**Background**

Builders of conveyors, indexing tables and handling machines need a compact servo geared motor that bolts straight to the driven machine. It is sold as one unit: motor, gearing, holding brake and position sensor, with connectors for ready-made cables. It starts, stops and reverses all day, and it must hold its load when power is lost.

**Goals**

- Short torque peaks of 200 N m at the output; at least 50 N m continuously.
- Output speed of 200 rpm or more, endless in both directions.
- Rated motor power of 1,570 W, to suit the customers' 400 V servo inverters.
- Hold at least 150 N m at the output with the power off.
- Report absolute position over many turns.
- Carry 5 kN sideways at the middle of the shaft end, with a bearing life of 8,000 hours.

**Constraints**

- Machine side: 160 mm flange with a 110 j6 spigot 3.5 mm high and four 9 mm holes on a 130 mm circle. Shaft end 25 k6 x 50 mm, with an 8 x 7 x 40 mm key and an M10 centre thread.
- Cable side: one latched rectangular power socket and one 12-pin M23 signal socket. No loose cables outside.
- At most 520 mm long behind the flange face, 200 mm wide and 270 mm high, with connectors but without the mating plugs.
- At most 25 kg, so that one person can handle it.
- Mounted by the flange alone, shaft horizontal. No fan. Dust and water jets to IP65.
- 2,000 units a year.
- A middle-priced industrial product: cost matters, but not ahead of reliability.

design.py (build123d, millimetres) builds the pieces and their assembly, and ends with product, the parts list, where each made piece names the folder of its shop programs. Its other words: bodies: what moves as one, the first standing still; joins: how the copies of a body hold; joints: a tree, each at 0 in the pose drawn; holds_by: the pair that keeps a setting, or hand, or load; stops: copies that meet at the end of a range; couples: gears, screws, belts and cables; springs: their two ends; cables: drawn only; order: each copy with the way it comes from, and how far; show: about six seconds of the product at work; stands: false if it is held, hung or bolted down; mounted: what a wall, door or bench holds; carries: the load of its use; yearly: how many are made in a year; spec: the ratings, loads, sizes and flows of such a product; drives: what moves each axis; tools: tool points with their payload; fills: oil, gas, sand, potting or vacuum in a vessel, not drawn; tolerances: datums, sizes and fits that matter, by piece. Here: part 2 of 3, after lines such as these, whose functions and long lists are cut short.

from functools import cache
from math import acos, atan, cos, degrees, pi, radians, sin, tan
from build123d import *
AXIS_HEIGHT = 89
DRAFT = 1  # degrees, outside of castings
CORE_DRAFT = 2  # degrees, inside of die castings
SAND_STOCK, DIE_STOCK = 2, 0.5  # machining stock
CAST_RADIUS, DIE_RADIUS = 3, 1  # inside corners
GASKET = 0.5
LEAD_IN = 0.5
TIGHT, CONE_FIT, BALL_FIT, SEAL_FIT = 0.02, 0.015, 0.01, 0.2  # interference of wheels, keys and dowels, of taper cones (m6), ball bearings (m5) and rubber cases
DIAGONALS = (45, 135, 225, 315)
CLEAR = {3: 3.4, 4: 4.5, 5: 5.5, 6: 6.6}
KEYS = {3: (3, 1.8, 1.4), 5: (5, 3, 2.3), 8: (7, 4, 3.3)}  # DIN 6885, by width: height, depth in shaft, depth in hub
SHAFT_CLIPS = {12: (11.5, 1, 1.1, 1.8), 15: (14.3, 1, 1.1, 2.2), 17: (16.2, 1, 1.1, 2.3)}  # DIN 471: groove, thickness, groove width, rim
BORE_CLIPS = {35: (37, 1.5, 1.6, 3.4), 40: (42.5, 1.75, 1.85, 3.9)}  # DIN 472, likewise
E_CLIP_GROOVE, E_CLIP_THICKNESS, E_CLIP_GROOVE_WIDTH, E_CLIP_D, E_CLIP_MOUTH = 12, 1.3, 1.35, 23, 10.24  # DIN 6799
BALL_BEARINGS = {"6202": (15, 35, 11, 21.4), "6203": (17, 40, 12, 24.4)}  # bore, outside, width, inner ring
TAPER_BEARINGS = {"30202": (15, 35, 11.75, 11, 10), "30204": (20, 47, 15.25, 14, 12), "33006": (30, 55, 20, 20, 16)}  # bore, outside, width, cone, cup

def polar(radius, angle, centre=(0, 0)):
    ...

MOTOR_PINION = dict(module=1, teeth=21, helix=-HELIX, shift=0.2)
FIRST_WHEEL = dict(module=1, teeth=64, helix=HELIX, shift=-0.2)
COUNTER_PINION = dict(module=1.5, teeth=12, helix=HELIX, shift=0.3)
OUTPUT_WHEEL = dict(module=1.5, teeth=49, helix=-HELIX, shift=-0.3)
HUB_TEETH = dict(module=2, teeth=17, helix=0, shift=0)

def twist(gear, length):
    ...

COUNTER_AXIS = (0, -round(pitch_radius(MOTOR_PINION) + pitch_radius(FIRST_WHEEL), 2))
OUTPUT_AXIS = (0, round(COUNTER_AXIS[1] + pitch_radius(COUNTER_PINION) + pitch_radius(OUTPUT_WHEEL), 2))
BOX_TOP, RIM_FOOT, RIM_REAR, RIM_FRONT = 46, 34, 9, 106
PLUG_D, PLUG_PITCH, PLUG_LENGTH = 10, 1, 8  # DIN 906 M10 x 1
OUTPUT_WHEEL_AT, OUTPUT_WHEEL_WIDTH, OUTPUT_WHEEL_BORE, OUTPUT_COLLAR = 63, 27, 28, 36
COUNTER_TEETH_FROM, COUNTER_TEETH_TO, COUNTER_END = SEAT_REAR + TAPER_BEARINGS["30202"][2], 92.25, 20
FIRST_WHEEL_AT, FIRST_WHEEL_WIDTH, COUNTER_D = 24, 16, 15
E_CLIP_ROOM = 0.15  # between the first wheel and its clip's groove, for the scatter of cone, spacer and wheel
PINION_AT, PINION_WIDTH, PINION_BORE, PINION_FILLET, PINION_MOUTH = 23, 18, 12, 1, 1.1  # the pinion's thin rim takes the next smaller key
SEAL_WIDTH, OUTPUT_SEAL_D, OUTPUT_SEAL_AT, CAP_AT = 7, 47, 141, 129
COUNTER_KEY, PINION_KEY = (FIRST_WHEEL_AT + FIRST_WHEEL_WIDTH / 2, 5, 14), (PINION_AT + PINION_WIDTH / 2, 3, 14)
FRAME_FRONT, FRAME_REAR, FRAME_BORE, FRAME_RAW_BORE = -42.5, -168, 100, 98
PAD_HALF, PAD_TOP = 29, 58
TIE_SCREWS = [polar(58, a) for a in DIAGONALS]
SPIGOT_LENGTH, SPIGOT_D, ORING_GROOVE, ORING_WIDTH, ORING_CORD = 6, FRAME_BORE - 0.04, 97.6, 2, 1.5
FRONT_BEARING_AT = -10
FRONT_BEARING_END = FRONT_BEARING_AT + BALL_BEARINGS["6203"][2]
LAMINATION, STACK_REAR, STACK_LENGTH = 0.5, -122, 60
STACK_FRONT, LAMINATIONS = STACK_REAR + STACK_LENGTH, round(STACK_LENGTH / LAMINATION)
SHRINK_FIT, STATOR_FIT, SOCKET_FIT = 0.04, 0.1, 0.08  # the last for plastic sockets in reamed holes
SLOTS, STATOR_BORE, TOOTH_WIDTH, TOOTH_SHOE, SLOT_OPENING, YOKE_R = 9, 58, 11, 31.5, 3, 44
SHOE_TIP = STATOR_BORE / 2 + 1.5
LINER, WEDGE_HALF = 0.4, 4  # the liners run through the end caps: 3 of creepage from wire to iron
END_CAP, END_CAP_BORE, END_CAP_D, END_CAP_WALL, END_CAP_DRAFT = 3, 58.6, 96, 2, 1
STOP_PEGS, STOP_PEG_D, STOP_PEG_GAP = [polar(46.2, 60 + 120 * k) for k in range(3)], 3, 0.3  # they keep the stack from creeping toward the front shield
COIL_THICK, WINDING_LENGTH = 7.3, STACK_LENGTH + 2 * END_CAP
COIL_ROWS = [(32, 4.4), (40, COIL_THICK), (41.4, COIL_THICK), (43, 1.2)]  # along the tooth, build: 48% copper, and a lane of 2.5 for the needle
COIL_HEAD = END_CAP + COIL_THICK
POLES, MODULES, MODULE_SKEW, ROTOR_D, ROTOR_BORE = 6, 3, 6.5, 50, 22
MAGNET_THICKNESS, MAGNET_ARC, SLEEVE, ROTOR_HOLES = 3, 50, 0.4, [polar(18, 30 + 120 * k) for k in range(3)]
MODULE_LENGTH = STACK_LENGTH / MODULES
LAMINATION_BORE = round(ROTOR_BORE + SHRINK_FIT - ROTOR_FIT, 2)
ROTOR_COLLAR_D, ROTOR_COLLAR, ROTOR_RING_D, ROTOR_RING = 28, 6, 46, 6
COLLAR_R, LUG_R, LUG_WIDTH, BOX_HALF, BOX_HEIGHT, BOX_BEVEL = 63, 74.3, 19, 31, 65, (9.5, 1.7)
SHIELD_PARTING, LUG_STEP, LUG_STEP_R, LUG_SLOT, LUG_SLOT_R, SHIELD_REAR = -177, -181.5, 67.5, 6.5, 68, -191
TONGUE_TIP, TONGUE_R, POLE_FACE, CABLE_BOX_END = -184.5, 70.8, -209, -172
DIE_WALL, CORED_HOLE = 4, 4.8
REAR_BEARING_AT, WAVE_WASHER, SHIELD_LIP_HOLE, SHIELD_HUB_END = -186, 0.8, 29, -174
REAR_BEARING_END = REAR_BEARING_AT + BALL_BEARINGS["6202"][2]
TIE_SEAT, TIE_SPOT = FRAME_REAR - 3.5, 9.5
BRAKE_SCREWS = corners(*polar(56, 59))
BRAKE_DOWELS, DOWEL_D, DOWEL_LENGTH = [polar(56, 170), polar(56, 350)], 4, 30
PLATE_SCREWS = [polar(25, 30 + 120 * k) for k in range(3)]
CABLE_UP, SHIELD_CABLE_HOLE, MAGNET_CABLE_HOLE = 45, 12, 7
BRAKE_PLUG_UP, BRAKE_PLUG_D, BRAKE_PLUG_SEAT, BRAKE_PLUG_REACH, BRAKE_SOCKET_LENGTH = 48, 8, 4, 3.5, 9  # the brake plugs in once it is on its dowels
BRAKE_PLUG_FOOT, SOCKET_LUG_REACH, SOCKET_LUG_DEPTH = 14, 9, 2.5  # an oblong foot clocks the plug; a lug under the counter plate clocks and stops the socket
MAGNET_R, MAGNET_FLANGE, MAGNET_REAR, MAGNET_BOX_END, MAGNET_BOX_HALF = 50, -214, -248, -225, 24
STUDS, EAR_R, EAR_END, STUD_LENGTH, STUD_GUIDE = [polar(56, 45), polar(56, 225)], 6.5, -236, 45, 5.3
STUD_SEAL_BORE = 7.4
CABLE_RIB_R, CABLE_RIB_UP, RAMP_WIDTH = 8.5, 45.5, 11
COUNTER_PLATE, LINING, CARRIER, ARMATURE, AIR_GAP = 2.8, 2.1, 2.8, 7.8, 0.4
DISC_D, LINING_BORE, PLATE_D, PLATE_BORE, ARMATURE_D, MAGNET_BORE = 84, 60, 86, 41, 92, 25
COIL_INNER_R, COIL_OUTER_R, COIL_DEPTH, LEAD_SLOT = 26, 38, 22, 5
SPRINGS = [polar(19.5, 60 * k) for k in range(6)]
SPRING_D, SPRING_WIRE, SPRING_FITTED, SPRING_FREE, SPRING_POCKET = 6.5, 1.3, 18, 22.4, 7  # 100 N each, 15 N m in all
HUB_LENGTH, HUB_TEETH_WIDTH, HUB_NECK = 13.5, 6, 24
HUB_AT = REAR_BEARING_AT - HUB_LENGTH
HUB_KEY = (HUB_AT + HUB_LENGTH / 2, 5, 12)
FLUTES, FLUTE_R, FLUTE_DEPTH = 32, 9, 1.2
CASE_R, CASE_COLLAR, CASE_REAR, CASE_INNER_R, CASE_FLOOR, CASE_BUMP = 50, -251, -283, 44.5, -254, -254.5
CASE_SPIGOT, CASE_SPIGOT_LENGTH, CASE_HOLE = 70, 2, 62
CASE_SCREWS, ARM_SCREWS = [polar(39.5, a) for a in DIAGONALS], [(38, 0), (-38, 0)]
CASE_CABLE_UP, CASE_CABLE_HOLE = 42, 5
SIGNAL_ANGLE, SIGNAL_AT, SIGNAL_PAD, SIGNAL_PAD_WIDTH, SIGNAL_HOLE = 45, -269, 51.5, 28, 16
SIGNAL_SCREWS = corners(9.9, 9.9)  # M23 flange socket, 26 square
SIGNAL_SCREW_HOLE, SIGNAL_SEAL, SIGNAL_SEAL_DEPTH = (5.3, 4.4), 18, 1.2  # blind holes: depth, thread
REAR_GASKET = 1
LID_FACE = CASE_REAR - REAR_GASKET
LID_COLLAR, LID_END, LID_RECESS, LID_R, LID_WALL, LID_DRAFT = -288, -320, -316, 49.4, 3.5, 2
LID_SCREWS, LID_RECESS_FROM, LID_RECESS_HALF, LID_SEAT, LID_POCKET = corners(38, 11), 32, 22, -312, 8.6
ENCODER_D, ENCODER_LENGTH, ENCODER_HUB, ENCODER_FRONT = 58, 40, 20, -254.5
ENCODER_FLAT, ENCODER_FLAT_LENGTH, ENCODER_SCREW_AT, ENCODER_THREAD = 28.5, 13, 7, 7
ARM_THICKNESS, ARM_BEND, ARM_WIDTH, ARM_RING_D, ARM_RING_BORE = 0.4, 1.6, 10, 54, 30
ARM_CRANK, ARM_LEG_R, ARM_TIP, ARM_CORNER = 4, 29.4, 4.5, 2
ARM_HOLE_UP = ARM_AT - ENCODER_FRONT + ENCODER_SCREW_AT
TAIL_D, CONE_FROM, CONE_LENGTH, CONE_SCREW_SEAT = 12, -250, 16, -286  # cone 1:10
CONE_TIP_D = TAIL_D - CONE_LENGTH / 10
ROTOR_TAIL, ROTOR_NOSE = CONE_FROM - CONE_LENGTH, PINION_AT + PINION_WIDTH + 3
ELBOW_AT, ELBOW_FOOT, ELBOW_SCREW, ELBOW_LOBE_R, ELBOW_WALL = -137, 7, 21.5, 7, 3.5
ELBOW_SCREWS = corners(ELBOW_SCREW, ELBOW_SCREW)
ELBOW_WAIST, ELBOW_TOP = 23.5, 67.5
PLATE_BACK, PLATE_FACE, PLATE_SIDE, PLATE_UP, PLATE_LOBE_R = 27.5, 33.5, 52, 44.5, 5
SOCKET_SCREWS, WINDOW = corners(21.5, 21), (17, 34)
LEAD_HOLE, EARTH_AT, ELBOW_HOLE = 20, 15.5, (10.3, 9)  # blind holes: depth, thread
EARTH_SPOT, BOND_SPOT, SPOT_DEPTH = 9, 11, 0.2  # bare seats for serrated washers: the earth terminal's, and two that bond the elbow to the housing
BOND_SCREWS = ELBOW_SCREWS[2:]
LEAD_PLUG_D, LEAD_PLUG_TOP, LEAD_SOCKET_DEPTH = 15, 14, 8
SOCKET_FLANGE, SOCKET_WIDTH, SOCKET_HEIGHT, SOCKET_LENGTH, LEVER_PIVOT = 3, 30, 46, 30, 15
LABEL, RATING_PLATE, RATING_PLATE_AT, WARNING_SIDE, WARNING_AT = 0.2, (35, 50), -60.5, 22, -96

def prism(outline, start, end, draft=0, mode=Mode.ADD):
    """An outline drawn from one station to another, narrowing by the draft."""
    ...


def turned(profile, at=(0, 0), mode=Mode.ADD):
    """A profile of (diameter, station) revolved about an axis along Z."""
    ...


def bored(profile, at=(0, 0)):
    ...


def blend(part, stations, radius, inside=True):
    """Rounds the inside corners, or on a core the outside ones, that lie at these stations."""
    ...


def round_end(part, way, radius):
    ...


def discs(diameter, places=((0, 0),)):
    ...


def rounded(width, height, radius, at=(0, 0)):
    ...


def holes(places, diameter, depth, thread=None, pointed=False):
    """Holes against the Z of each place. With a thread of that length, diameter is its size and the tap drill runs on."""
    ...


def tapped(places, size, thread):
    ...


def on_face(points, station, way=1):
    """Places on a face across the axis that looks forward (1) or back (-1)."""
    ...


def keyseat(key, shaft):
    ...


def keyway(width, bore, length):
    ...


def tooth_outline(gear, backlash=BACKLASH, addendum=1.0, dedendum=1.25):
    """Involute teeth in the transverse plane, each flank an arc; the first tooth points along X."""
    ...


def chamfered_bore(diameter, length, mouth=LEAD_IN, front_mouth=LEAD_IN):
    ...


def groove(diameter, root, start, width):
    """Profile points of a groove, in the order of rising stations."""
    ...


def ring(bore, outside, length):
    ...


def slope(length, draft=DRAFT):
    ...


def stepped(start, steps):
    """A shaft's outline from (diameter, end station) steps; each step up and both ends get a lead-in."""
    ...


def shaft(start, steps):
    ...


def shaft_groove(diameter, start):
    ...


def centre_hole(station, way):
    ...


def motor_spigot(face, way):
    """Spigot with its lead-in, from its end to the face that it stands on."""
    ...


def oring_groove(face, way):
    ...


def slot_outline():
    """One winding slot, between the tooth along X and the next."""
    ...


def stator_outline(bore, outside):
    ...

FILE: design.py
def make_stator_end_cap():
    """Covers one end of the stack; a cheek on each tooth's shoe and a wall round the yoke keep the coil heads in."""
    wall, lean, eased = 2 * YOKE_R + 0.6, 2 * slope(COIL_THICK, END_CAP_DRAFT), 2 * slope(END_CAP, END_CAP_DRAFT)
    with BuildSketch() as tooth:
        add(stator_outline(END_CAP_BORE, END_CAP_D))
        Polygon((0, 0), *[(YOKE_R - 1, way * (YOKE_R - 1) * tan(pi / SLOTS)) for way in (-1, 1)], align=None, mode=Mode.INTERSECT)
        with Locations((YOKE_R, 0)):
            Rectangle(3, TOOTH_WIDTH)
    with BuildPart() as spoke:
        prism(tooth.sketch, 0, COIL_HEAD, END_CAP_DRAFT)
        with BuildSketch(Plane.XZ):
            Polygon((TOOTH_SHOE, END_CAP), (END_CAP_D, END_CAP), (END_CAP_D, COIL_HEAD), (TOOTH_SHOE - lean / 2, COIL_HEAD), align=None)
        extrude(amount=YOKE_R, both=True, mode=Mode.SUBTRACT)
    with BuildPart() as part:
        turned([(2 * YOKE_R, 0), (END_CAP_D, 0), (END_CAP_D - eased, END_CAP), (wall + 2 * END_CAP_WALL, END_CAP), (wall + 2 * END_CAP_WALL - lean, COIL_HEAD), (wall + lean, COIL_HEAD),
                (wall, END_CAP), (2 * YOKE_R + eased, END_CAP)])
        with PolarLocations(0, SLOTS):
            add(spoke.part)
        prism(discs(STOP_PEG_D, STOP_PEGS), END_CAP, FRAME_FRONT - SPIGOT_LENGTH - STOP_PEG_GAP - STACK_FRONT, END_CAP_DRAFT)
    return part.part


ROTOR_HOLE = 4


def make_rotor_lamination():
    with BuildPart() as part:
        add(ring(LAMINATION_BORE, ROTOR_D, LAMINATION))
        holes(on_face(ROTOR_HOLES, LAMINATION), ROTOR_HOLE, LAMINATION)
    return part.part


def make_magnet():
    with BuildPart() as part:
        with BuildSketch(Plane.XZ):
            with Locations((ROTOR_D / 2, 0.05)):
                Rectangle(MAGNET_THICKNESS, MODULE_LENGTH - 0.1, align=Align.MIN)
        revolve(axis=Axis.Z, revolution_arc=MAGNET_ARC)
    return part.part


def make_slot_liner():
    """Lines the slot's floor, both tooth flanks and both shoes; the slot lies along X."""
    slot = slot_outline().rotate(Axis.Z, -180 / SLOTS)
    with BuildPart() as part:
        with BuildSketch():
            add(slot)
            add(offset(slot, -LINER, kind=Kind.INTERSECTION, mode=Mode.PRIVATE), mode=Mode.SUBTRACT)
            Rectangle(2 * (SHOE_TIP + 2 * LINER), SLOT_OPENING + 0.1, mode=Mode.SUBTRACT)
        extrude(amount=WINDING_LENGTH)
    return part.part


def make_slot_wedge():
    """Shuts the slot's mouth, and stands between its two coils."""
    root = Vector(TOOTH_SHOE, -TOOTH_WIDTH / 2).rotate(Axis.Z, 180 / SLOTS)
    mouth, lip = SLOT_OPENING / 2, SHOE_TIP + LINER + 0.02
    edge = lip + (WEDGE_HALF - mouth) * (root.X - SHOE_TIP) / (root.Y - mouth)
    side = [(lip, mouth), (edge, WEDGE_HALF), (edge + 2 * LINER, WEDGE_HALF), (lip + 2 * LINER, mouth), (lip + 2 * LINER, LINER), (YOKE_R - LINER - 0.01, LINER)]
    with BuildPart() as part:
        with BuildSketch():
            Polygon(*[(x, -y) for x, y in side], *side[::-1], align=None)
        extrude(amount=WINDING_LENGTH)
    return part.part


def round_tooth(radius, build):
    width = TOOTH_WIDTH + 2 * LINER
    with BuildSketch(Plane.YZ.offset(radius)) as outline:
        with Locations((0, STACK_LENGTH / 2)):
            RectangleRounded(width + 2 * build, WINDING_LENGTH + 2 * build, build) if build else Rectangle(width, WINDING_LENGTH)
    return outline.sketch


def make_coil():
    with BuildPart() as part:
        loft([round_tooth(*row) for row in COIL_ROWS], ruled=True)
        extrude(round_tooth(COIL_ROWS[0][0], 0), amount=COIL_ROWS[-1][0] - COIL_ROWS[0][0], mode=Mode.SUBTRACT)
    return part.part


ROTOR_STEPS = [(TAIL_D, HUB_AT - 4), (15 + BALL_FIT, REAR_BEARING_END), (20, STACK_REAR - ROTOR_RING - 2), (ROTOR_BORE + SHRINK_FIT, STACK_FRONT), (ROTOR_COLLAR_D, STACK_FRONT + ROTOR_COLLAR),
               (23, FRONT_BEARING_AT), (17 + BALL_FIT, PINION_AT), (PINION_BORE, ROTOR_NOSE)]
ROTOR_GROOVES = [(15, HUB_AT - SHAFT_CLIPS[15][2]), (17, FRONT_BEARING_END), (PINION_BORE, PINION_AT + PINION_WIDTH)]
CONE_THREAD = 12


def rotor_profile():
    return [(CONE_TIP_D - 0.6, ROTOR_TAIL), (CONE_TIP_D + 0.03, ROTOR_TAIL + 0.3), (TAIL_D, CONE_FROM), *stepped(CONE_FROM, ROTOR_STEPS)[2:]]


def make_rotor_shaft():
    with BuildPart() as part:
        turned([(0, ROTOR_TAIL), *rotor_profile(), (0, ROTOR_NOSE)])
        fillet(part.edges().filter_by(GeomType.CIRCLE).filter_by(lambda e: abs(e.arc_center.Z - PINION_AT) < 0.01).sort_by(SortBy.RADIUS)[0], PINION_FILLET)
        for diameter, start in ROTOR_GROOVES:
            shaft_groove(diameter, start)
        keyseat(PINION_KEY, PINION_BORE)
        keyseat(HUB_KEY, 15)
        tapped(on_face([(0, 0)], ROTOR_TAIL, -1), 5, CONE_THREAD)
        centre_hole(ROTOR_NOSE, 1)
    return part.part


# ---------------------------------------------------------------- rear shield and brake
def lugs(inner, outer, width):
    with BuildSketch() as outline:
        with PolarLocations((inner + outer) / 2, 4, DIAGONALS[0]):
            RectangleRounded(outer - inner, width, 1)
    return outline.sketch


def cable_box(half, inset=0):
    top = BOX_HEIGHT - inset
    side = [(half - inset, 40), (half - inset, top - BOX_BEVEL[1] * (half - BOX_HALF + BOX_BEVEL[0]) / BOX_BEVEL[0]), (BOX_HALF - BOX_BEVEL[0], top)]
    with BuildSketch() as outline:
        Polygon(*side, *[(-x, y) for x, y in side[::-1]], align=None)
    return outline.sketch


def collar_outline():
    with BuildSketch() as outline:
        Circle(COLLAR_R)
        add(lugs(50, LUG_R, LUG_WIDTH))
        add(cable_box(BOX_HALF))
        fillet(outline.vertices().filter_by(lambda v: abs(Vector(v).length - COLLAR_R) < 0.01 and abs(v.Y) > 1), 1.5)
    return outline.sketch


def collar_room(start, end, lug, wall, floor=False):
    """The hollow inside that outline, less the bosses."""
    with BuildPart() as room:
        prism(discs(2 * (COLLAR_R - wall)), start, end, CORE_DRAFT)
        if floor:
            round_end(room, 1, DIE_RADIUS)
        for outline in (lugs(50, lug - wall, LUG_WIDTH - 2 * wall), cable_box(BOX_HALF, wall)):
            prism(outline, start, end, CORE_DRAFT)
        prism(screw_bosses(), end, start, CORE_DRAFT, Mode.SUBTRACT)
    return room.part


def screw_bosses():
    """Bosses for the brake's screws and dowels, each tied to the outer wall."""
    with BuildSketch() as outline:
        for x, y in BRAKE_SCREWS + BRAKE_DOWELS:
            SlotCenterPoint((x * 1.05, y * 1.05), (x, y), 10 if (x, y) in BRAKE_SCREWS else 8.4)
    return outline.sketch


def box_step(grow=0):
    """The cable box stops short of the joint, and steps down to the motor's flat top."""
    with BuildPart() as step:
        prism(rounded(2 * (BOX_HALF + 2), 20 + 2 * grow, 2, (0, PAD_TOP + 10)), FRAME_REAR + 1, CABLE_BOX_END - grow, CORE_DRAFT)
        round_end(step, -1, DIE_RADIUS)
    return step.part


@cache
def rear_shield_casting():
    s, web, cup_r = DIE_STOCK, REAR_BEARING_AT - 0.5, FRAME_BORE / 2 - DIE_WALL - 1
    bearing, spigot_end = BALL_BEARINGS["6202"][1], FRAME_REAR + SPIGOT_LENGTH + s
    with BuildPart() as trough:
        add(collar_room(SHIELD_REAR - s, FRAME_REAR - DIE_WALL, LUG_STEP_R + 0.3, DIE_WALL - 0.5, floor=True))
        prism(discs(2 * cup_r + 2 * DIE_WALL + 1), FRAME_REAR - DIE_WALL, SHIELD_REAR - s, CORE_DRAFT, Mode.SUBTRACT)
        fillet(trough.faces().sort_by(Axis.Z)[-1].inner_wires()[0].edges(), 0.6)
        add(box_step(DIE_WALL - 0.5), mode=Mode.SUBTRACT)
    with BuildSketch() as slotted:
        add(collar_outline())
        add(lugs(LUG_SLOT_R, LUG_R + 3, LUG_SLOT), mode=Mode.SUBTRACT)
    with BuildPart() as hollow:
        turned([(0, web), (2 * cup_r - 3.7, web), (2 * cup_r - 1.7, web + 1), (2 * cup_r, spigot_end), (0, spigot_end)])
        prism(discs(bearing + 2 * DIE_WALL + 1), web, SHIELD_HUB_END, CORE_DRAFT, Mode.SUBTRACT)
        prism(discs(8, PLATE_SCREWS), web, web + 3, CORE_DRAFT, Mode.SUBTRACT)
        prism(discs(bearing - 2 * s), SHIELD_HUB_END, REAR_BEARING_AT - WAVE_WASHER + s, CORE_DRAFT)
    with BuildPart() as part:
        prism(slotted.sketch, SHIELD_PARTING, FRAME_REAR + s, DRAFT)
        prism(collar_outline(), SHIELD_PARTING, SHIELD_REAR - s, DRAFT)
        prism(lugs(LUG_STEP_R, LUG_R + 3, LUG_WIDTH + 4), SHIELD_REAR - s, LUG_STEP, CORE_DRAFT, Mode.SUBTRACT)
        prism(discs(FRAME_BORE + 2 * s + 0.4), FRAME_REAR + s, spigot_end, CORE_DRAFT)
        add([box_step(), trough.part], mode=Mode.SUBTRACT)
        add(hollow.part, mode=Mode.SUBTRACT)
        blend(part, [FRAME_REAR + s, web], DIE_RADIUS)
        prism(discs(CORED_HOLE - 1, BRAKE_SCREWS), SHIELD_REAR - s, SHIELD_REAR + 10, CORE_DRAFT, Mode.SUBTRACT)
    return part.part


def rear_bearing_bore():
    bearing, floor = BALL_BEARINGS["6202"][1], REAR_BEARING_AT - WAVE_WASHER
    return [(bearing + 1, SHIELD_HUB_END), (bearing, SHIELD_HUB_END - LEAD_IN), (bearing, floor), (SHIELD_LIP_HOLE, floor), (SHIELD_LIP_HOLE, SHIELD_REAR - 1)]


DOWEL_DEPTH = 6


def socket_lug(play=0, up=0):
    with BuildSketch() as outline:
        SlotCenterPoint((0, up - SOCKET_LUG_REACH / 2), (0, up), BRAKE_PLUG_D + play)
    return outline.sketch


def plug_foot(play=0, up=0):
    with BuildSketch() as outline:
        with Locations((0, up)):
            SlotOverall(BRAKE_PLUG_FOOT + play, BRAKE_PLUG_D + play)
    return outline.sketch


def make_rear_shield():
    with BuildPart() as part:
        add(rear_shield_casting())
        turned([(0, FRAME_REAR + SPIGOT_LENGTH), *motor_spigot(FRAME_REAR, 1), (160, FRAME_REAR), (160, SHIELD_REAR), (0, SHIELD_REAR)], mode=Mode.INTERSECT)
        turned(groove(FRAME_BORE + 1, ORING_GROOVE, oring_groove(FRAME_REAR, 1), ORING_WIDTH), mode=Mode.SUBTRACT)
        bored(rear_bearing_bore())
        holes(on_face(TIE_SCREWS, SHIELD_REAR, -1), TIE_SPOT, TIE_SEAT - SHIELD_REAR)
        holes(on_face(TIE_SCREWS, TIE_SEAT, -1), CLEAR[5], FRAME_REAR - TIE_SEAT)
        holes(on_face([(0, BRAKE_PLUG_UP)], SHIELD_REAR, -1), SHIELD_CABLE_HOLE, FRAME_REAR - DIE_WALL - 1 - SHIELD_REAR)
        prism(socket_lug(0.1, BRAKE_PLUG_UP), SHIELD_REAR, SHIELD_REAR + SOCKET_LUG_DEPTH, mode=Mode.SUBTRACT)
        tapped(on_face(BRAKE_SCREWS, SHIELD_REAR, -1), 5, 14)
        holes(on_face(PLATE_SCREWS, SHIELD_REAR, -1), 3, 9)
        holes(on_face(BRAKE_DOWELS, SHIELD_REAR, -1), DOWEL_D - TIGHT, DOWEL_DEPTH + 1, pointed=True)
    return part.part


@cache
def brake_ring_casting():
    """Its wall closes on the rear shield's stepped lugs all round; outside that wall each lug has a blind pocket under the magnet's flange."""
    s, wall = DIE_STOCK, DIE_WALL - 1
    with BuildPart() as part:
        prism(collar_outline(), POLE_FACE - s, TONGUE_TIP, DRAFT)
        add(collar_room(TONGUE_TIP, POLE_FACE - s, LUG_STEP_R, wall), mode=Mode.SUBTRACT)
        prism(lugs(LUG_STEP_R, LUG_R - wall, LUG_WIDTH - 2 * wall), POLE_FACE - s, SHIELD_REAR - wall, CORE_DRAFT, Mode.SUBTRACT)
        prism(rounded(2 * TONGUE_R, 2 * TONGUE_R, 1).rotate(Axis.Z, 45), TONGUE_TIP, SHIELD_REAR + s, CORE_DRAFT, Mode.SUBTRACT)
        prism(discs(CORED_HOLE, BRAKE_SCREWS), SHIELD_REAR + s, POLE_FACE - s, CORE_DRAFT, Mode.SUBTRACT)
    return part.part


RING_FACING = TONGUE_R - 0.3


def make_brake_ring():
    with BuildPart() as part:
        add(brake_ring_casting())
        split(bisect_by=Plane.XY.offset(POLE_FACE), keep=Keep.TOP)
        prism(rounded(2 * RING_FACING, 2 * RING_FACING, 10).rotate(Axis.Z, 45), SHIELD_REAR, TONGUE_TIP, mode=Mode.SUBTRACT)
        holes(on_face(BRAKE_SCREWS, SHIELD_REAR), CLEAR[5], SHIELD_REAR - POLE_FACE)
        holes(on_face(BRAKE_DOWELS, SHIELD_REAR), DOWEL_D + 0.1, SHIELD_REAR - POLE_FACE)
    return part.part


def cable_rib():
    return discs(2 * CABLE_RIB_R, [(0, CABLE_RIB_UP)])


@cache
def magnet_body_casting():
    s = SAND_STOCK
    with BuildSketch() as ears:
        for x, y in STUDS:
            SlotCenterPoint((x * 0.9, y * 0.9), (x, y), 2 * EAR_R + 0.6)
    with BuildPart() as part:
        prism(collar_outline(), POLE_FACE + s, MAGNET_FLANGE, DRAFT)
        prism(discs(2 * MAGNET_R + 0.8), MAGNET_FLANGE, MAGNET_REAR - s, DRAFT)
        prism(cable_box(MAGNET_BOX_HALF, 0.15), MAGNET_FLANGE, MAGNET_BOX_END, 3)
        prism(cable_rib(), MAGNET_FLANGE, MAGNET_REAR - s, DRAFT)
        prism(ears.sketch, MAGNET_FLANGE, EAR_END, DRAFT)
        for angle in (135, 315):
            with BuildSketch(Plane.XZ.rotated((0, 0, angle))):
                Polygon((MAGNET_R - 3, MAGNET_FLANGE), (MAGNET_R - 3, EAR_END), (MAGNET_R - 0.5, EAR_END), (MAGNET_R + 5, MAGNET_FLANGE), align=None)
            extrude(amount=RAMP_WIDTH / 2, both=True)
    return part.part


def make_magnet_body():
    with BuildPart() as part:
        add(magnet_body_casting())
        split(bisect_by=Plane.XY.offset(POLE_FACE), keep=Keep.BOTTOM)
        split(bisect_by=Plane.XY.offset(MAGNET_REAR), keep=Keep.TOP)
        turned(groove(2 * COIL_OUTER_R, 2 * COIL_INNER_R, POLE_FACE - COIL_DEPTH, COIL_DEPTH), mode=Mode.SUBTRACT)
        bored([(MAGNET_BORE, POLE_FACE), (MAGNET_BORE, MAGNET_REAR + CASE_SPIGOT_LENGTH + 0.5), (CASE_SPIGOT, MAGNET_REAR + CASE_SPIGOT_LENGTH + 0.5), (CASE_SPIGOT, MAGNET_REAR + LEAD_IN), (CASE_SPIGOT + 1, MAGNET_REAR)])
        holes(on_face(SPRINGS, POLE_FACE), SPRING_POCKET, SPRING_FITTED - AIR_GAP)
        holes(on_face(BRAKE_SCREWS, POLE_FACE), CLEAR[5], POLE_FACE - MAGNET_FLANGE)
        with Locations(on_face(BRAKE_DOWELS, POLE_FACE)):
            CounterSinkHole((DOWEL_D + 0.1) / 2, DOWEL_D / 2 + LEAD_IN, POLE_FACE - MAGNET_FLANGE, 90)
        holes(on_face(STUDS, POLE_FACE), STUD_GUIDE, POLE_FACE - EAR_END)
        holes(on_face(STUDS, POLE_FACE), STUD_SEAL_BORE, ORING_WIDTH)
        prism(plug_foot(0.1, BRAKE_PLUG_UP), POLE_FACE, POLE_FACE - BRAKE_PLUG_SEAT, mode=Mode.SUBTRACT)
        holes(on_face([(0, CABLE_UP - 0.5)], POLE_FACE), MAGNET_CABLE_HOLE, POLE_FACE - MAGNET_REAR)
        with BuildSketch(Plane.XY.offset(POLE_FACE)):
            SlotCenterPoint((0, (COIL_OUTER_R - 3 + CABLE_UP) / 2), (0, CABLE_UP), LEAD_SLOT)
        extrude(amount=-2 * LEAD_SLOT, mode=Mode.SUBTRACT)
        tapped(on_face(CASE_SCREWS, MAGNET_REAR, -1), 4, 8)
    return part.part


def armature_outline(stud_hole):
    with BuildSketch() as outline:
        Circle(ARMATURE_D / 2)
        SlotCenterPoint((0, 0), STUDS[0], 11)
        with Locations((0, CABLE_UP + 1)):
            Circle(6, mode=Mode.SUBTRACT)
        Circle(MAGNET_BORE / 2, mode=Mode.SUBTRACT)
        if stud_hole:
            add(discs(stud_hole, STUDS), mode=Mode.SUBTRACT)
    return outline.sketch


def make_armature():
    with BuildPart() as part:
        prism(armature_outline(5), 0, ARMATURE)
    return part.part


PLATE_SINK = 7


def make_counter_plate():
    with BuildPart() as part:
        add(ring(PLATE_BORE, PLATE_D, COUNTER_PLATE))
        with Locations(on_face(PLATE_SCREWS, 0, -1)):
            CounterSinkHole(CLEAR[3] / 2, PLATE_SINK / 2, counter_sink_angle=90)
    return part.part


def make_brake_disc():
    with BuildPart() as part:
        prism(discs(DISC_D), 0, CARRIER)
        prism(tooth_outline(HUB_TEETH, -0.4, 1.2, 0.9), 0, CARRIER, mode=Mode.SUBTRACT)
    return part.part


def make_brake_hub():
    with BuildPart() as part:
        prism(tooth_outline(HUB_TEETH), 0, HUB_TEETH_WIDTH)
        shaft(0, [(HUB_NECK, HUB_LENGTH)])
        bored(chamfered_bore(15 - TIGHT, HUB_LENGTH))
        keyway(HUB_KEY[1], 15 - TIGHT, HUB_LENGTH)
    return part.part


def make_brake_spring():
    return ring(SPRING_D - 2 * SPRING_WIRE, SPRING_D, SPRING_FITTED)


# ---------------------------------------------------------------- encoder housing and rear cover
def fluted(radius):
    with BuildSketch() as outline:
        Circle(radius)
        with PolarLocations(radius + FLUTE_R - FLUTE_DEPTH, FLUTES, 180 / FLUTES):
            Circle(FLUTE_R, mode=Mode.SUBTRACT)
    return outline.sketch


def lid_bosses(width):
    with BuildSketch() as outline:
        for x, y in LID_SCREWS:
            SlotCenterPoint((x * 1.09, y * 1.09), (x, y), width)
    return outline.sketch


@cache
def encoder_housing_casting():
    s, front = DIE_STOCK, MAGNET_REAR + DIE_STOCK
    with BuildPart() as hollow:
        prism(discs(2 * CASE_INNER_R + 2), CASE_REAR - s, CASE_FLOOR, 1.5)
        prism(lid_bosses(8.5), CASE_FLOOR, CASE_REAR - s, DRAFT, Mode.SUBTRACT)
    with BuildPart() as part:
        prism(discs(2 * CASE_R + 0.6), front, CASE_COLLAR, DRAFT)
        prism(fluted(CASE_R), CASE_COLLAR, CASE_REAR - s, DRAFT)
        prism(cable_rib(), front, CASE_BUMP, 5)
        prism(rounded(10, SIGNAL_PAD_WIDTH + 1, 1, (SIGNAL_PAD + 1.2 - 5, 0)).rotate(Axis.Z, SIGNAL_ANGLE), front, CASE_REAR - s, DRAFT)
        prism(discs(CASE_SPIGOT + 2 * s + 0.2), front, front + CASE_SPIGOT_LENGTH, CORE_DRAFT)
        add(hollow.part, mode=Mode.SUBTRACT)
        bored([(CASE_HOLE + 1, CASE_FLOOR), (CASE_HOLE, front), (CASE_HOLE + 0.3, front + CASE_SPIGOT_LENGTH)])
        blend(part, [CASE_FLOOR], DIE_RADIUS)
    return part.part


def case_spigot():
    return [(CASE_SPIGOT - 1.06, MAGNET_REAR + CASE_SPIGOT_LENGTH), (CASE_SPIGOT - 0.06, MAGNET_REAR + CASE_SPIGOT_LENGTH - LEAD_IN), (CASE_SPIGOT - 0.06, MAGNET_REAR)]


# On the signal socket's pad: Z points outward and X forward
SIGNAL_PLACE = Location(Plane(origin=(*polar(SIGNAL_PAD, SIGNAL_ANGLE), SIGNAL_AT), x_dir=(0, 0, 1), z_dir=(*polar(1, SIGNAL_ANGLE), 0)))
LID_THREAD = 12.5

def make_encoder_housing():
    with BuildPart() as part:
        add(encoder_housing_casting())
        turned([(0, MAGNET_REAR + CASE_SPIGOT_LENGTH), *case_spigot(), (120, MAGNET_REAR), (120, CASE_REAR), (0, CASE_REAR)], mode=Mode.INTERSECT)
        with Locations(SIGNAL_PLACE):
            Box(60, SIGNAL_PAD_WIDTH + 2, 5, align=(Align.CENTER, Align.CENTER, Align.MIN), mode=Mode.SUBTRACT)
        holes([SIGNAL_PLACE], SIGNAL_HOLE, 9)
        holes([SIGNAL_PLACE * Location(p) for p in SIGNAL_SCREWS], 3, *SIGNAL_SCREW_HOLE)
        for points, diameter in ((CASE_SCREWS, CLEAR[4]), (ARM_SCREWS, 3), ([(0, CASE_CABLE_UP)], CASE_CABLE_HOLE)):
            holes(on_face(points, MAGNET_REAR), diameter, MAGNET_REAR - CASE_FLOOR + DIE_RADIUS)
        tapped(on_face(LID_SCREWS, CASE_REAR, -1), 4, LID_THREAD)
    return part.part


def lid_recesses(grow=0):
    with BuildSketch() as outline:
        with Locations((LID_RECESS_FROM + 15, 0), (-LID_RECESS_FROM - 15, 0)):
            RectangleRounded(30 + 2 * grow, 2 * LID_RECESS_HALF + 2 * grow, 5 + grow)
    return outline.sketch


@cache
def rear_cover_casting():
    face = LID_FACE + DIE_STOCK
    with BuildPart() as hollow:
        prism(discs(2 * (LID_R - LID_WALL - 0.5)), face, LID_END + LID_WALL, LID_DRAFT)
        prism(lid_recesses(LID_WALL), LID_END + LID_WALL, LID_RECESS + LID_WALL, 5, Mode.SUBTRACT)
        prism(discs(LID_POCKET + 6, LID_SCREWS), LID_RECESS, LID_SEAT + LID_WALL, 5, Mode.SUBTRACT)
        prism(lid_bosses(11), LID_SEAT + LID_WALL - 1, face, CORE_DRAFT, Mode.SUBTRACT)
        prism(discs(CLEAR[4] + 1.2, LID_SCREWS), face, LID_SEAT + LID_WALL, DRAFT)
    with BuildPart() as part:
        prism(discs(2 * CASE_R), face, LID_COLLAR, LID_DRAFT)
        prism(fluted(LID_R), LID_COLLAR, LID_END, LID_DRAFT)
        prism(lid_recesses(), LID_END, LID_RECESS, 5, Mode.SUBTRACT)
        prism(discs(LID_POCKET, LID_SCREWS), LID_RECESS, LID_SEAT, 5, Mode.SUBTRACT)
        add(hollow.part, mode=Mode.SUBTRACT)
        blend(part, [LID_END + LID_WALL, LID_RECESS], DIE_RADIUS)
    return part.part


def make_rear_cover():
    with BuildPart() as part:
        add(rear_cover_casting())
        split(bisect_by=Plane.XY.offset(LID_FACE), keep=Keep.BOTTOM)
        holes(on_face(LID_SCREWS, LID_SEAT, -1), CLEAR[4], LID_FACE - LID_SEAT)
    return part.part


def make_rear_gasket():
    with BuildPart() as part:
        with BuildSketch() as outline:
            Circle(CASE_R - 0.8)
            Circle(CASE_INNER_R + 0.5, mode=Mode.SUBTRACT)
            add(lid_bosses(8.5))
            add(discs(CLEAR[4], LID_SCREWS), mode=Mode.SUBTRACT)
        extrude(amount=REAR_GASKET)
    return part.part


def make_torque_arm():
    """The ring lies on Z = 0 and its legs stand up: the cranked ones on X, the straight ones on Y."""
    t, foot_end, leg_end = ARM_THICKNESS, ARM_SCREWS[0][0] + ARM_TIP, ARM_HOLE_UP + ARM_TIP
    cranked = [(0, 0), (ARM_LEG_R, 0), (ARM_LEG_R, ARM_CRANK), (foot_end, ARM_CRANK), (foot_end, ARM_CRANK + t), (ARM_LEG_R - t, ARM_CRANK + t), (ARM_LEG_R - t, t), (0, t)]
    straight = [(0, 0), (ENCODER_FLAT + t, 0), (ENCODER_FLAT + t, leg_end), (ENCODER_FLAT, leg_end), (ENCODER_FLAT, t), (0, t)]
    with BuildPart() as part:
        prism(discs(ARM_RING_D), 0, t)
        for plane, points, inner, outer in ((Plane.XZ, cranked, (2, 6), (1, 5)), (Plane.YZ, straight, (4,), (1,))):
            with BuildSketch(plane) as section:
                Polygon(*points, align=None)
                for bends, radius in ((inner, ARM_BEND), (outer, ARM_BEND + t)):
                    fillet([section.vertices().sort_by_distance(points[k])[0] for k in bends], radius)
                mirror(about=Plane.YZ)
            extrude(amount=ARM_WIDTH / 2, both=True)
        fillet(part.edges().filter_by(lambda e: e.length < 2 * t and (abs(e.center().X) > foot_end - 0.01 or e.center().Z > leg_end - 0.01)), ARM_CORNER)
        prism(discs(ARM_RING_BORE), 0, t, mode=Mode.SUBTRACT)
        holes([*on_face(ARM_SCREWS, ARM_CRANK + t), *on_flats(ARM_HOLE_UP, t)], CLEAR[3], t)
    return part.part


# ---------------------------------------------------------------- power connector
def foot_outline():
    with BuildSketch() as outline:
        half = ELBOW_SCREW + ELBOW_LOBE_R - 1.5
        Rectangle(2 * half, 2 * ELBOW_SCREW)
        Rectangle(2 * ELBOW_SCREW, 2 * half)
        add(discs(2 * ELBOW_LOBE_R, ELBOW_SCREWS))
        fillet(outline.vertices().filter_by(lambda v: abs(max(abs(v.X), abs(v.Y)) - half) < 0.01), 3)
    return outline.sketch


def plate_outline(inset=0):
    """The socket's plate: a lobe round each screw, and sides that stand back between them."""
    half = PLATE_SIDE / 2 - 1 - inset
    with BuildSketch() as outline:
        Rectangle(2 * half, 2 * SOCKET_SCREWS[0][1])
        Rectangle(2 * SOCKET_SCREWS[0][0], 2 * half)
        add(discs(2 * (PLATE_LOBE_R - inset), SOCKET_SCREWS))
        fillet(outline.vertices().filter_by(lambda v: abs(max(abs(v.X), abs(v.Y)) - half) < 0.01), 3)
    return outline.sketch


def elbow_section(height, half, back, neck, inset=0):
    """Round at the back, and narrowing to a neck behind the socket's plate."""
    front = PLATE_BACK + 1 - 1.3 * inset
    with BuildSketch(Plane.XY.offset(height)) as outline:
        with BuildLine():
            ThreePointArc((-half + inset, 6), (0, inset - back), (half - inset, 6))
            Polyline((half - inset, 6), (neck - inset, front), (inset - neck, front), (inset - half, 6))
        make_face()
    return outline.sketch


ELBOW_ROWS = [(ELBOW_FOOT - 1, 22.7, 23.5, 13), (ELBOW_WAIST - 0.5, 22.5, 23.3, 12.8), (ELBOW_WAIST, 22.1, 22.8, 12.4), (ELBOW_TOP, 21.3, 14.5, 11.8)]  # height, half width, back, neck
# The plate's back leans by the draft; the side core forms all in front of it
PLATE_PLANE = Plane(origin=(0, PLATE_BACK, PLATE_UP + PLATE_SIDE / 2), x_dir=(-1, 0, 0), z_dir=(0, cos(radians(DRAFT)), -sin(radians(DRAFT))))


def on_plate(points, depth=PLATE_FACE):
    return [Location((x, depth, PLATE_UP + z), (-90, 0, 0)) for x, z in points]


@cache
def elbow_room():
    with BuildPart() as room:
        low, _, mid, high = ELBOW_ROWS
        loft([elbow_section(-DIE_STOCK, low[1] + 0.2, low[2] + 0.2, low[3] + 0.2, ELBOW_WALL - 0.3), elbow_section(*mid, ELBOW_WALL), elbow_section(high[0] - ELBOW_WALL, *high[1:], ELBOW_WALL + 0.6)], ruled=True)
        round_end(room, 1, DIE_RADIUS)
    return room.part


@cache
def elbow_window():
    with BuildPart() as window:
        with BuildSketch(on_plate([(0, 0)], PLATE_FACE + 1)[0]):
            RectangleRounded(*WINDOW, 3)
        extrude(amount=-(PLATE_FACE + 1 - 20), taper=3)
    return window.part


@cache
def elbow_casting():
    with BuildPart() as neck:
        loft([elbow_section(*row) for row in ELBOW_ROWS], ruled=True)
        fillet(neck.faces().sort_by(Axis.Z)[-1].edges().filter_by(lambda e: e.center().Y < PLATE_BACK), 2.5)
        split(bisect_by=PLATE_PLANE, keep=Keep.BOTTOM)
    with BuildPart() as plate:
        with BuildSketch(on_plate([(0, 0)], PLATE_BACK - 2)[0]):
            add(plate_outline(-0.1))
        extrude(amount=PLATE_FACE + DIE_STOCK - PLATE_BACK + 2, taper=1.5)
        split(bisect_by=PLATE_PLANE, keep=Keep.TOP)
    with BuildPart() as part:
        prism(foot_outline(), -DIE_STOCK, ELBOW_FOOT, CORE_DRAFT)
        add([neck.part, plate.part])
        add([elbow_room(), elbow_window()], mode=Mode.SUBTRACT)
    return part.part


def make_connector_elbow():
    with BuildPart() as part:
        add(elbow_casting())
        split(bisect_by=Plane.XY, keep=Keep.TOP)
        split(bisect_by=Plane.ZX.offset(PLATE_FACE), keep=Keep.BOTTOM)
        holes(on_face(ELBOW_SCREWS, ELBOW_FOOT), CLEAR[5], ELBOW_FOOT)
        holes(on_face(BOND_SCREWS, ELBOW_FOOT), BOND_SPOT, SPOT_DEPTH)
        holes(on_plate(SOCKET_SCREWS), 4, 8)
    return part.part


def make_elbow_gasket():
    with BuildPart() as part:
        with BuildSketch():
            add(foot_outline())
            Circle(20.5, mode=Mode.SUBTRACT)
            add(discs(CLEAR[5], ELBOW_SCREWS), mode=Mode.SUBTRACT)
        extrude(amount=GASKET)
    return part.part


def make_socket_gasket():
    with BuildPart() as part:
        with BuildSketch():
            add(plate_outline(0.3))
            RectangleRounded(WINDOW[0] + 1, WINDOW[1] + 1, 3, mode=Mode.SUBTRACT)
            add(discs(CLEAR[4], SOCKET_SCREWS), mode=Mode.SUBTRACT)
        extrude(amount=GASKET)
    return part.part


def make_rating_plate():
    with BuildPart() as part:
        prism(rounded(*RATING_PLATE, 2), 0, LABEL)
    return part.part


def make_warning_label():
    with BuildPart() as part:
        with BuildSketch() as outline:
            RegularPolygon(WARNING_SIDE / 3 ** 0.5, 3)
            fillet(outline.vertices(), 1)
        extrude(amount=LABEL)
    return part.part


# ---------------------------------------------------------------- bought parts
def hexagon(across_flats):
    with BuildSketch() as outline:
        RegularPolygon(across_flats / 2, 6, major_radius=False)
    return outline.sketch


def hex_body(across_flats, start, end):
    corner, edge = across_flats / cos(radians(30)), across_flats * 0.06
    with BuildPart() as part:
        prism(hexagon(across_flats), start, end)
        turned([(0, start), (across_flats, start), (corner + 0.1, start + edge), (corner + 0.1, end - edge), (across_flats, end), (0, end)], mode=Mode.INTERSECT)
    return part.part


def shank(size, length, start=0):
    turned([(0, start), (size, start), (size, 0.12 * size - length), (0.76 * size, -length), (0, -length)])


def make_hex_screw(length):
    with BuildPart() as part:  # ISO 4017 M6
        add(hex_body(10, 0, 4))
        shank(6, length)
    return part.part


def make_cap_screw(size, length):
    head, key = {3: (5.5, 2.5), 4: (7, 3), 5: (8.5, 4), 6: (10, 5)}[size]  # ISO 4762
    with BuildPart() as part:
        turned([(0, 0), (head, 0), (head, 0.9 * size), (0.9 * head, size), (0, size)])
        shank(size, length)
        prism(hexagon(key), size, 0.45 * size, mode=Mode.SUBTRACT)
    return part.part


def make_countersunk_screw(length):
    with BuildPart() as part:  # ISO 10642 M3
        turned([(0, 0), (6.72, 0), (3, -1.86), (0, -1.86)])
        shank(3, length, -1.86)
        prism(hexagon(2), 0, -1.3, mode=Mode.SUBTRACT)
    return part.part


def make_set_screw(length):
    with BuildPart() as part:  # ISO 4026 M3
        shank(3, length)
        prism(hexagon(1.5), 0, -1.5, mode=Mode.SUBTRACT)
    return part.part


def make_lock_nut():
    with BuildPart() as part:  # ISO 7040 M5
        add(hex_body(8, 0, 4.7))
        turned([(0, 4.7), (7.5, 4.7), (6.4, 6.2), (0, 6.2)])
        bored([(5, 0), (5, 6.2)])
    return part.part


def make_pin(diameter, length):
    with BuildPart() as part:
        shaft(0, [(diameter, length)])
    return part.part


def make_key(key):
    _, width, length = key
    with BuildPart() as part:  # DIN 6885 A, standing on its seat along X
        with BuildSketch(Plane(origin=(0, 0, 0), x_dir=(0, 0, 1), z_dir=(1, 0, 0))):
            SlotOverall(length, width)
        extrude(amount=KEYS[width][0])
    return part.part


def circlip(inner, outer, thickness, eyes):
    with BuildPart() as part:
        with BuildSketch():
            Circle(outer / 2)
            Circle(inner / 2, mode=Mode.SUBTRACT)
            Rectangle(outer, inner / 9, align=(Align.MIN, Align.CENTER), mode=Mode.SUBTRACT)
            add(discs((outer - inner) / 5, [polar((inner + outer) / 4, a) for a in (eyes, -eyes)]), mode=Mode.SUBTRACT)
        extrude(amount=thickness)
    return part.part


def make_shaft_circlip(diameter):
    root, thickness, _, rim = SHAFT_CLIPS[diameter]
    return circlip(root, root + 2 * rim, thickness, 17)


def make_bore_circlip(diameter):
    root, thickness, _, rim = BORE_CLIPS[diameter]
    return circlip(root - 2 * rim, root, thickness, 10)


def make_e_clip():
    with BuildPart() as part:  # DIN 6799, open toward X
        with BuildSketch():
            Circle(E_CLIP_D / 2)
            Circle(E_CLIP_GROOVE / 2, mode=Mode.SUBTRACT)
            Rectangle(E_CLIP_D, E_CLIP_MOUTH, align=(Align.MIN, Align.CENTER), mode=Mode.SUBTRACT)
        extrude(amount=E_CLIP_THICKNESS)
    return part.part


def ball_track(name, play=0):
    """The inner ring's land with the row of balls on it, as one outline."""
    _, _, width, land = BALL_BEARINGS[name]
    return [(land + play, 0), (land + play, 0.25 * width), (land + 7 + play, 0.4 * width - play / 4), (land + 7 + play, 0.6 * width + play / 4), (land + play, 0.75 * width), (land + play, width)]


def make_ball_inner(name):
    bore, _, width, _ = BALL_BEARINGS[name]
    with BuildPart() as part:
        turned(ball_track(name) + chamfered_bore(bore, width)[::-1])
    return part.part


def make_ball_outer(name):
    _, outside, width, land = BALL_BEARINGS[name]
    shield = (land + outside) / 2 + 0.4
    with BuildPart() as part:
        turned([(land + 0.1, 0.3), *ball_track(name, 0.1)[1:-1], (land + 0.1, width - 0.3), (shield, width - 0.3), (shield, width), *stepped(0, [(outside, width)])[::-1], (shield, 0), (shield, 0.3)])
    return part.part


def raceway(name, at):
    bore, outside, width, _, _ = TAPER_BEARINGS[name]
    return outside - (outside - bore) * (0.14 + 0.2 * at / width)


def make_taper_cone(name, mouth=LEAD_IN):
    """Inner ring with its rollers; the back face is at Z = 0."""
    bore, outside, width, cone, _ = TAPER_BEARINGS[name]
    rib = bore + 0.5 * (outside - bore)
    with BuildPart() as part:
        turned([(bore + 2 * mouth, 0), (rib, 0), (rib, 1.5), (raceway(name, 1.5) - 0.1, 1.5), (raceway(name, cone - 1.5) - 0.1, cone - 1.5), (rib - 4, cone - 1.5), (rib - 4, cone), (bore, cone), (bore, mouth)])
    return part.part


def make_taper_cup(name):
    _, outside, width, _, cup = TAPER_BEARINGS[name]
    with BuildPart() as part:
        turned([(raceway(name, width - cup), width - cup), (outside, width - cup), (outside, width - 0.5), (outside - 1, width), (raceway(name, width), width)])
    return part.part


def make_lip_seal(bore, outside):
    """DIN 3760 A; the open side, toward the oil, is at Z = 0."""
    w, outside = SEAL_WIDTH, outside + SEAL_FIT
    with BuildPart() as part:
        turned([(outside - 1, 0), (outside, 0.7), (outside, w), (bore + 2, w), (bore + 1, 3), (bore, 2), (bore, 1.6), (bore + 1.5, 0.5), (bore + 4.5, 0.5), (bore + 4.5, w - 2), (outside - 4, w - 2), (outside - 4, 0)])
    return part.part


def make_bore_cap(outside):
    with BuildPart() as part:
        shaft(0, [(outside + SEAL_FIT, SEAL_WIDTH)])
        bored([(outside - 4, 0), (outside - 4, SEAL_WIDTH - 2)])
    return part.part


def make_o_ring(bore):
    with BuildPart() as part:
        Torus((bore + ORING_CORD) / 2, ORING_CORD / 2)
    return part.part


def lead_plug_outline(play=0):
    with BuildSketch() as outline:
        Circle((LEAD_PLUG_D + play) / 2)
        with Locations((LEAD_PLUG_D / 2, 0)):
            Rectangle(1.4 + play, 2.5 + play)  # key
    return outline.sketch


def make_lead_socket():
    """Z = 0 is the motor's flat top."""
    body = LEAD_HOLE + SOCKET_FIT
    with BuildPart() as part:
        turned([(0, -LEAD_SOCKET_DEPTH), (body - 1, -LEAD_SOCKET_DEPTH), (body, 1 - LEAD_SOCKET_DEPTH), (body, 0), (LEAD_HOLE + 2, 0), (LEAD_HOLE + 2, 1.5), (LEAD_HOLE - 1, 1.5), (LEAD_HOLE - 1, 5), (0, 5)])
        prism(lead_plug_outline(0.1), 5, -LEAD_SOCKET_DEPTH / 2, mode=Mode.SUBTRACT)
    return part.part


def make_lead_plug():
    with BuildPart() as part:
        prism(lead_plug_outline(), -LEAD_SOCKET_DEPTH / 2, LEAD_PLUG_TOP)
    return part.part


SENSOR_PLUG_D, SENSOR_PLUG_LENGTH, SENSOR_PLUG_NOSE = 4.6, 12, (3, 1.6, 0.3)  # the socket sits in the cable hole of the encoder housing's floor


def make_sensor_socket():
    """Z = 0 is the inner face of the encoder housing's floor."""
    with BuildPart() as part:
        shaft(0, [(CASE_CABLE_HOLE + SOCKET_FIT, MAGNET_REAR - CASE_FLOOR - 0.5)])
        prism(rounded(*SENSOR_PLUG_NOSE), 0, 4, mode=Mode.SUBTRACT)
    return part.part


def make_sensor_plug():
    with BuildPart() as part:
        shaft(-SENSOR_PLUG_LENGTH, [(SENSOR_PLUG_D, 0)])
        prism(rounded(*SENSOR_PLUG_NOSE), 0, 3.5)
    return part.part


def make_brake_plug():
    with BuildPart() as part:
        prism(plug_foot(), POLE_FACE - BRAKE_PLUG_SEAT, POLE_FACE)
        shaft(POLE_FACE - 1, [(BRAKE_PLUG_D - 0.2, SHIELD_REAR + BRAKE_PLUG_REACH)])
    return part.part


def make_brake_socket():
    bore, floor = BRAKE_PLUG_D + 0.4, SHIELD_REAR + BRAKE_PLUG_REACH + 0.5
    with BuildPart() as part:
        shaft(SHIELD_REAR, [(SHIELD_CABLE_HOLE - 0.1, SHIELD_REAR + BRAKE_SOCKET_LENGTH)])
        prism(socket_lug(), SHIELD_REAR, SHIELD_REAR + SOCKET_LUG_DEPTH)
        bored([(bore + 1.4, SHIELD_REAR), (bore, SHIELD_REAR + 1), (bore, floor)])
    return part.part


def make_oil_plug():
    with BuildPart() as part:
        shank(PLUG_D, PLUG_LENGTH)
        prism(hexagon(5), 0, -4, mode=Mode.SUBTRACT)
    return part.part


def make_breather():
    with BuildPart() as part:
        shank(PLUG_D, PLUG_LENGTH + 1)
        add(hex_body(12, 0, 4))
        turned([(0, 4), (8, 4), (8, 7), (7, 8), (0, 8)])
        bored([(3, -PLUG_LENGTH - 1), (3, 5)])
    return part.part


def on_flats(station, out=0):
    """Places on the encoder's two flats, looking outward."""
    return [Location((0, way * (ENCODER_FLAT + out), station), (-90 * way, 0, 0)) for way in (1, -1)]


def make_encoder_body():
    with BuildPart() as part:
        shaft(-ENCODER_LENGTH, [(ENCODER_D, 0)])
        bored([(ENCODER_HUB + 0.1, -ENCODER_LENGTH), (ENCODER_HUB + 0.1, 0)])
        with Locations(on_flats(0)):
            Box(ENCODER_D, 2 * ENCODER_FLAT_LENGTH, 1, align=(Align.CENTER, Align.CENTER, Align.MIN), mode=Mode.SUBTRACT)
        holes(on_flats(-ENCODER_SCREW_AT), 3, ENCODER_THREAD)
        with Locations((0, ENCODER_D / 2 - 8, -ENCODER_LENGTH)):
            Box(14, 6, 4, align=(Align.CENTER, Align.CENTER, Align.MAX))  # lead socket
    return part.part


def make_encoder_hub():
    end = ENCODER_FRONT - ENCODER_LENGTH + 1
    with BuildPart() as part:
        turned([(TAIL_D - 0.1, CONE_FROM - 1), (ENCODER_HUB, CONE_FROM - 1), (ENCODER_HUB, end), (10, end), (10, CONE_SCREW_SEAT), (CLEAR[5], CONE_SCREW_SEAT),
                (CLEAR[5], ROTOR_TAIL - 1), (CONE_TIP_D - 0.1, ROTOR_TAIL - 1)])
    return part.part


SIGNAL_FLANGE, SIGNAL_RISE, SIGNAL_D, SIGNAL_REACH = 2.5, 19.5, 26, 46
# The socket is pushed straight onto its flange's stub, over an O-ring, and locked by a set screw in a groove
SIGNAL_STUB_D, SIGNAL_STUB, SWIVEL_SEAL, SWIVEL_SEAL_AT, SWIVEL_GROOVE, SWIVEL_SCREW_AT, SWIVEL_SCREW = 18, 12.5, 15.6, 4.7, 17, 9.5, 4
SWIVEL_LOCK = Location((-SWIVEL_GROOVE / 2 - SWIVEL_SCREW, 0, SWIVEL_SCREW_AT), (0, -90, 0))


def make_signal_socket():
    """M23, angled: it rises along Z and opens toward Y."""
    with BuildPart() as barrel:
        r = SIGNAL_D
        turned([(0, -r / 2), (r, -r / 2), (r, 15), (r - 2, 15), (r - 2, 17), (r + 1, 17), (r + 1, 24), (r - 2, 24), (r - 2, 26), (r, 26), (r, 31), (23, 31), (23, SIGNAL_REACH), (20, SIGNAL_REACH), (20, SIGNAL_REACH - 12), (0, SIGNAL_REACH - 12)])
        prism(discs(1, [polar(6.5, 40 * k) for k in range(9)] + [polar(2.5, 120 * k) for k in range(3)]), SIGNAL_REACH - 12, SIGNAL_REACH - 5)
    with BuildPart() as part:
        add(barrel.part.moved(Location((0, 0, SIGNAL_RISE), (-90, 0, 0))))
        turned([(0, SIGNAL_FLANGE), (21, SIGNAL_FLANGE), (21, 6), (SIGNAL_D - 1.5, 6.5), (SIGNAL_D - 1.5, SIGNAL_RISE), (0, SIGNAL_RISE)])
        split(bisect_by=Plane(origin=(0, -SIGNAL_D / 2, SIGNAL_RISE - 7), z_dir=(0, -1, 0.75)), keep=Keep.BOTTOM)
        bored([(SIGNAL_STUB_D + 1, SIGNAL_FLANGE), (SIGNAL_STUB_D + 0.05, SIGNAL_FLANGE + 0.8), (SIGNAL_STUB_D + 0.05, SIGNAL_STUB + 1)])
        holes([SWIVEL_LOCK], 3, SWIVEL_SCREW)
    return part.part


def make_signal_flange():
    with BuildPart() as part:
        prism(rounded(26, 26, 3), 0, SIGNAL_FLANGE)
        shaft(0, [(SIGNAL_STUB_D, SIGNAL_STUB)])
        for root, middle, width in ((SWIVEL_SEAL, SWIVEL_SEAL_AT, ORING_WIDTH), (SWIVEL_GROOVE, SWIVEL_SCREW_AT, 3.2)):
            turned(groove(SIGNAL_STUB_D + 1, root, middle - width / 2, width), mode=Mode.SUBTRACT)
        holes(on_face(SIGNAL_SCREWS, SIGNAL_FLANGE), CLEAR[3], SIGNAL_FLANGE)
        bored([(13, 0), (13, SIGNAL_STUB)])
        turned(groove(SIGNAL_SEAL + 2 * ORING_WIDTH, SIGNAL_SEAL, 0, SIGNAL_SEAL_DEPTH), mode=Mode.SUBTRACT)
    return part.part


SOCKET_PINS = [(x, y) for x in (-4.5, 4.5) for y in (-10, 0, 10)]


def make_power_socket():
    """Bulkhead housing, drawn along Z from the elbow's plate; Y points down."""
    with BuildPart() as part:
        prism(plate_outline(0.15), 0, SOCKET_FLANGE)
        prism(rounded(SOCKET_WIDTH, SOCKET_HEIGHT, 3), SOCKET_FLANGE, SOCKET_LENGTH)
        prism(rounded(SOCKET_WIDTH + 1, SOCKET_HEIGHT + 4, 2), 10, 14)
        prism(rounded(SOCKET_WIDTH - 5, SOCKET_HEIGHT - 5, 2), SOCKET_LENGTH, 12, mode=Mode.SUBTRACT)
        prism(rounded(WINDOW[0], WINDOW[1], 2), 0, 12, mode=Mode.SUBTRACT)
        prism(discs(5.5, [(0, way * (SOCKET_HEIGHT / 2 - 4.5)) for way in (1, -1)]), 18, 20)  # heads of the insert's screws
        holes(on_face(SOCKET_SCREWS, SOCKET_FLANGE), CLEAR[4], SOCKET_FLANGE)
        with Locations(Location((0, 0, LEVER_PIVOT + 4), (0, 90, 0))):
            Cylinder(2.5, SOCKET_WIDTH + 5)
            Cylinder(2.5, SOCKET_WIDTH - 5, mode=Mode.SUBTRACT)
    return part.part


def make_contact_insert():
    with BuildPart() as part:
        prism(rounded(SOCKET_WIDTH - 5, SOCKET_HEIGHT - 5, 2), 12, 18)
        prism(rounded(WINDOW[0] - 1, WINDOW[1] - 1, 2), 1, 12)
        prism(discs(2.5, SOCKET_PINS), 18, SOCKET_LENGTH - 3)
    return part.part


def make_locking_lever():
    """Drawn about its pivot: a stirrup over the socket with an upright tab."""
    half, sheet, bridge, reach = SOCKET_WIDTH / 2 + 0.7, 1.2, -(SOCKET_HEIGHT / 2 + 8), 9
    with BuildPart() as part:
        with BuildSketch(Plane.YZ):
            with BuildLine():
                Polyline((3, -4), (6, 0), (3, 5), (-8, 7), (-12, 12), (-17, 12), (bridge, reach), (bridge, 1.5), (-10, -4), close=True)
            make_face()
            Circle(2.55, mode=Mode.SUBTRACT)
        extrude(amount=half + sheet, both=True)
        with Locations((0, bridge + sheet, 0)):
            Box(2 * half, 60, 60, align=(Align.CENTER, Align.MIN, Align.CENTER), mode=Mode.SUBTRACT)
        prism(rounded(25.5, 19, 4, (0, bridge - 9.5 + sheet)), reach - sheet, reach)
        prism(rounded(25.5, 8, 0.1, (0, bridge - 4 + sheet)), reach - sheet, reach)
    return part.part


# ---------------------------------------------------------------- places
MAIN = Location(Plane(origin=(0, 0, AXIS_HEIGHT), x_dir=(0, 1, 0), z_dir=(1, 0, 0)))
FLIP = Rotation(180, 0, 0)


def meshing(gear, mate, mate_turn, mate_start, start, side):
    """The turn that sets a gap of the gear on a tooth of its mate; side is the angle from the mate to the gear."""
    off = mate_turn + twist(mate, start - mate_start) - side
    return (side + 180 + (180 - off * mate["teeth"]) / gear["teeth"] - 90) % (360 / gear["teeth"]) + 90


COUNTER_TURN = 90
ROTOR_TURN = meshing(MOTOR_PINION, FIRST_WHEEL, COUNTER_TURN, FIRST_WHEEL_AT, PINION_AT, 90)
OUTPUT_TURN = meshing(OUTPUT_WHEEL, COUNTER_PINION, COUNTER_TURN, COUNTER_TEETH_FROM, OUTPUT_WHEEL_AT, 90)
ROTOR = MAIN * Rotation(0, 0, ROTOR_TURN)
COUNTER = MAIN * Location(COUNTER_AXIS) * Rotation(0, 0, COUNTER_TURN)
OUTPUT = MAIN * Location(OUTPUT_AXIS) * Rotation(0, 0, OUTPUT_TURN)
COVER = Location((0, 0, AXIS_HEIGHT + BOX_TOP + GASKET))
ELBOW = Location((ELBOW_AT, 0, AXIS_HEIGHT + PAD_TOP + GASKET))
SOCKET = ELBOW * on_plate([(0, 0)], PLATE_FACE + GASKET)[0]
SIGNAL = MAIN * SIGNAL_PLACE
LEVER = SOCKET * Location((0, 0, LEVER_PIVOT + 4))
STATOR = MAIN * Location((0, 0, STACK_REAR), (0, 0, 90))
E_CLIP = MAIN * Location((*COUNTER_AXIS, FIRST_WHEEL_AT - E_CLIP_ROOM - E_CLIP_THICKNESS), (0, 0, 258))  # pushed on through the opening's bay
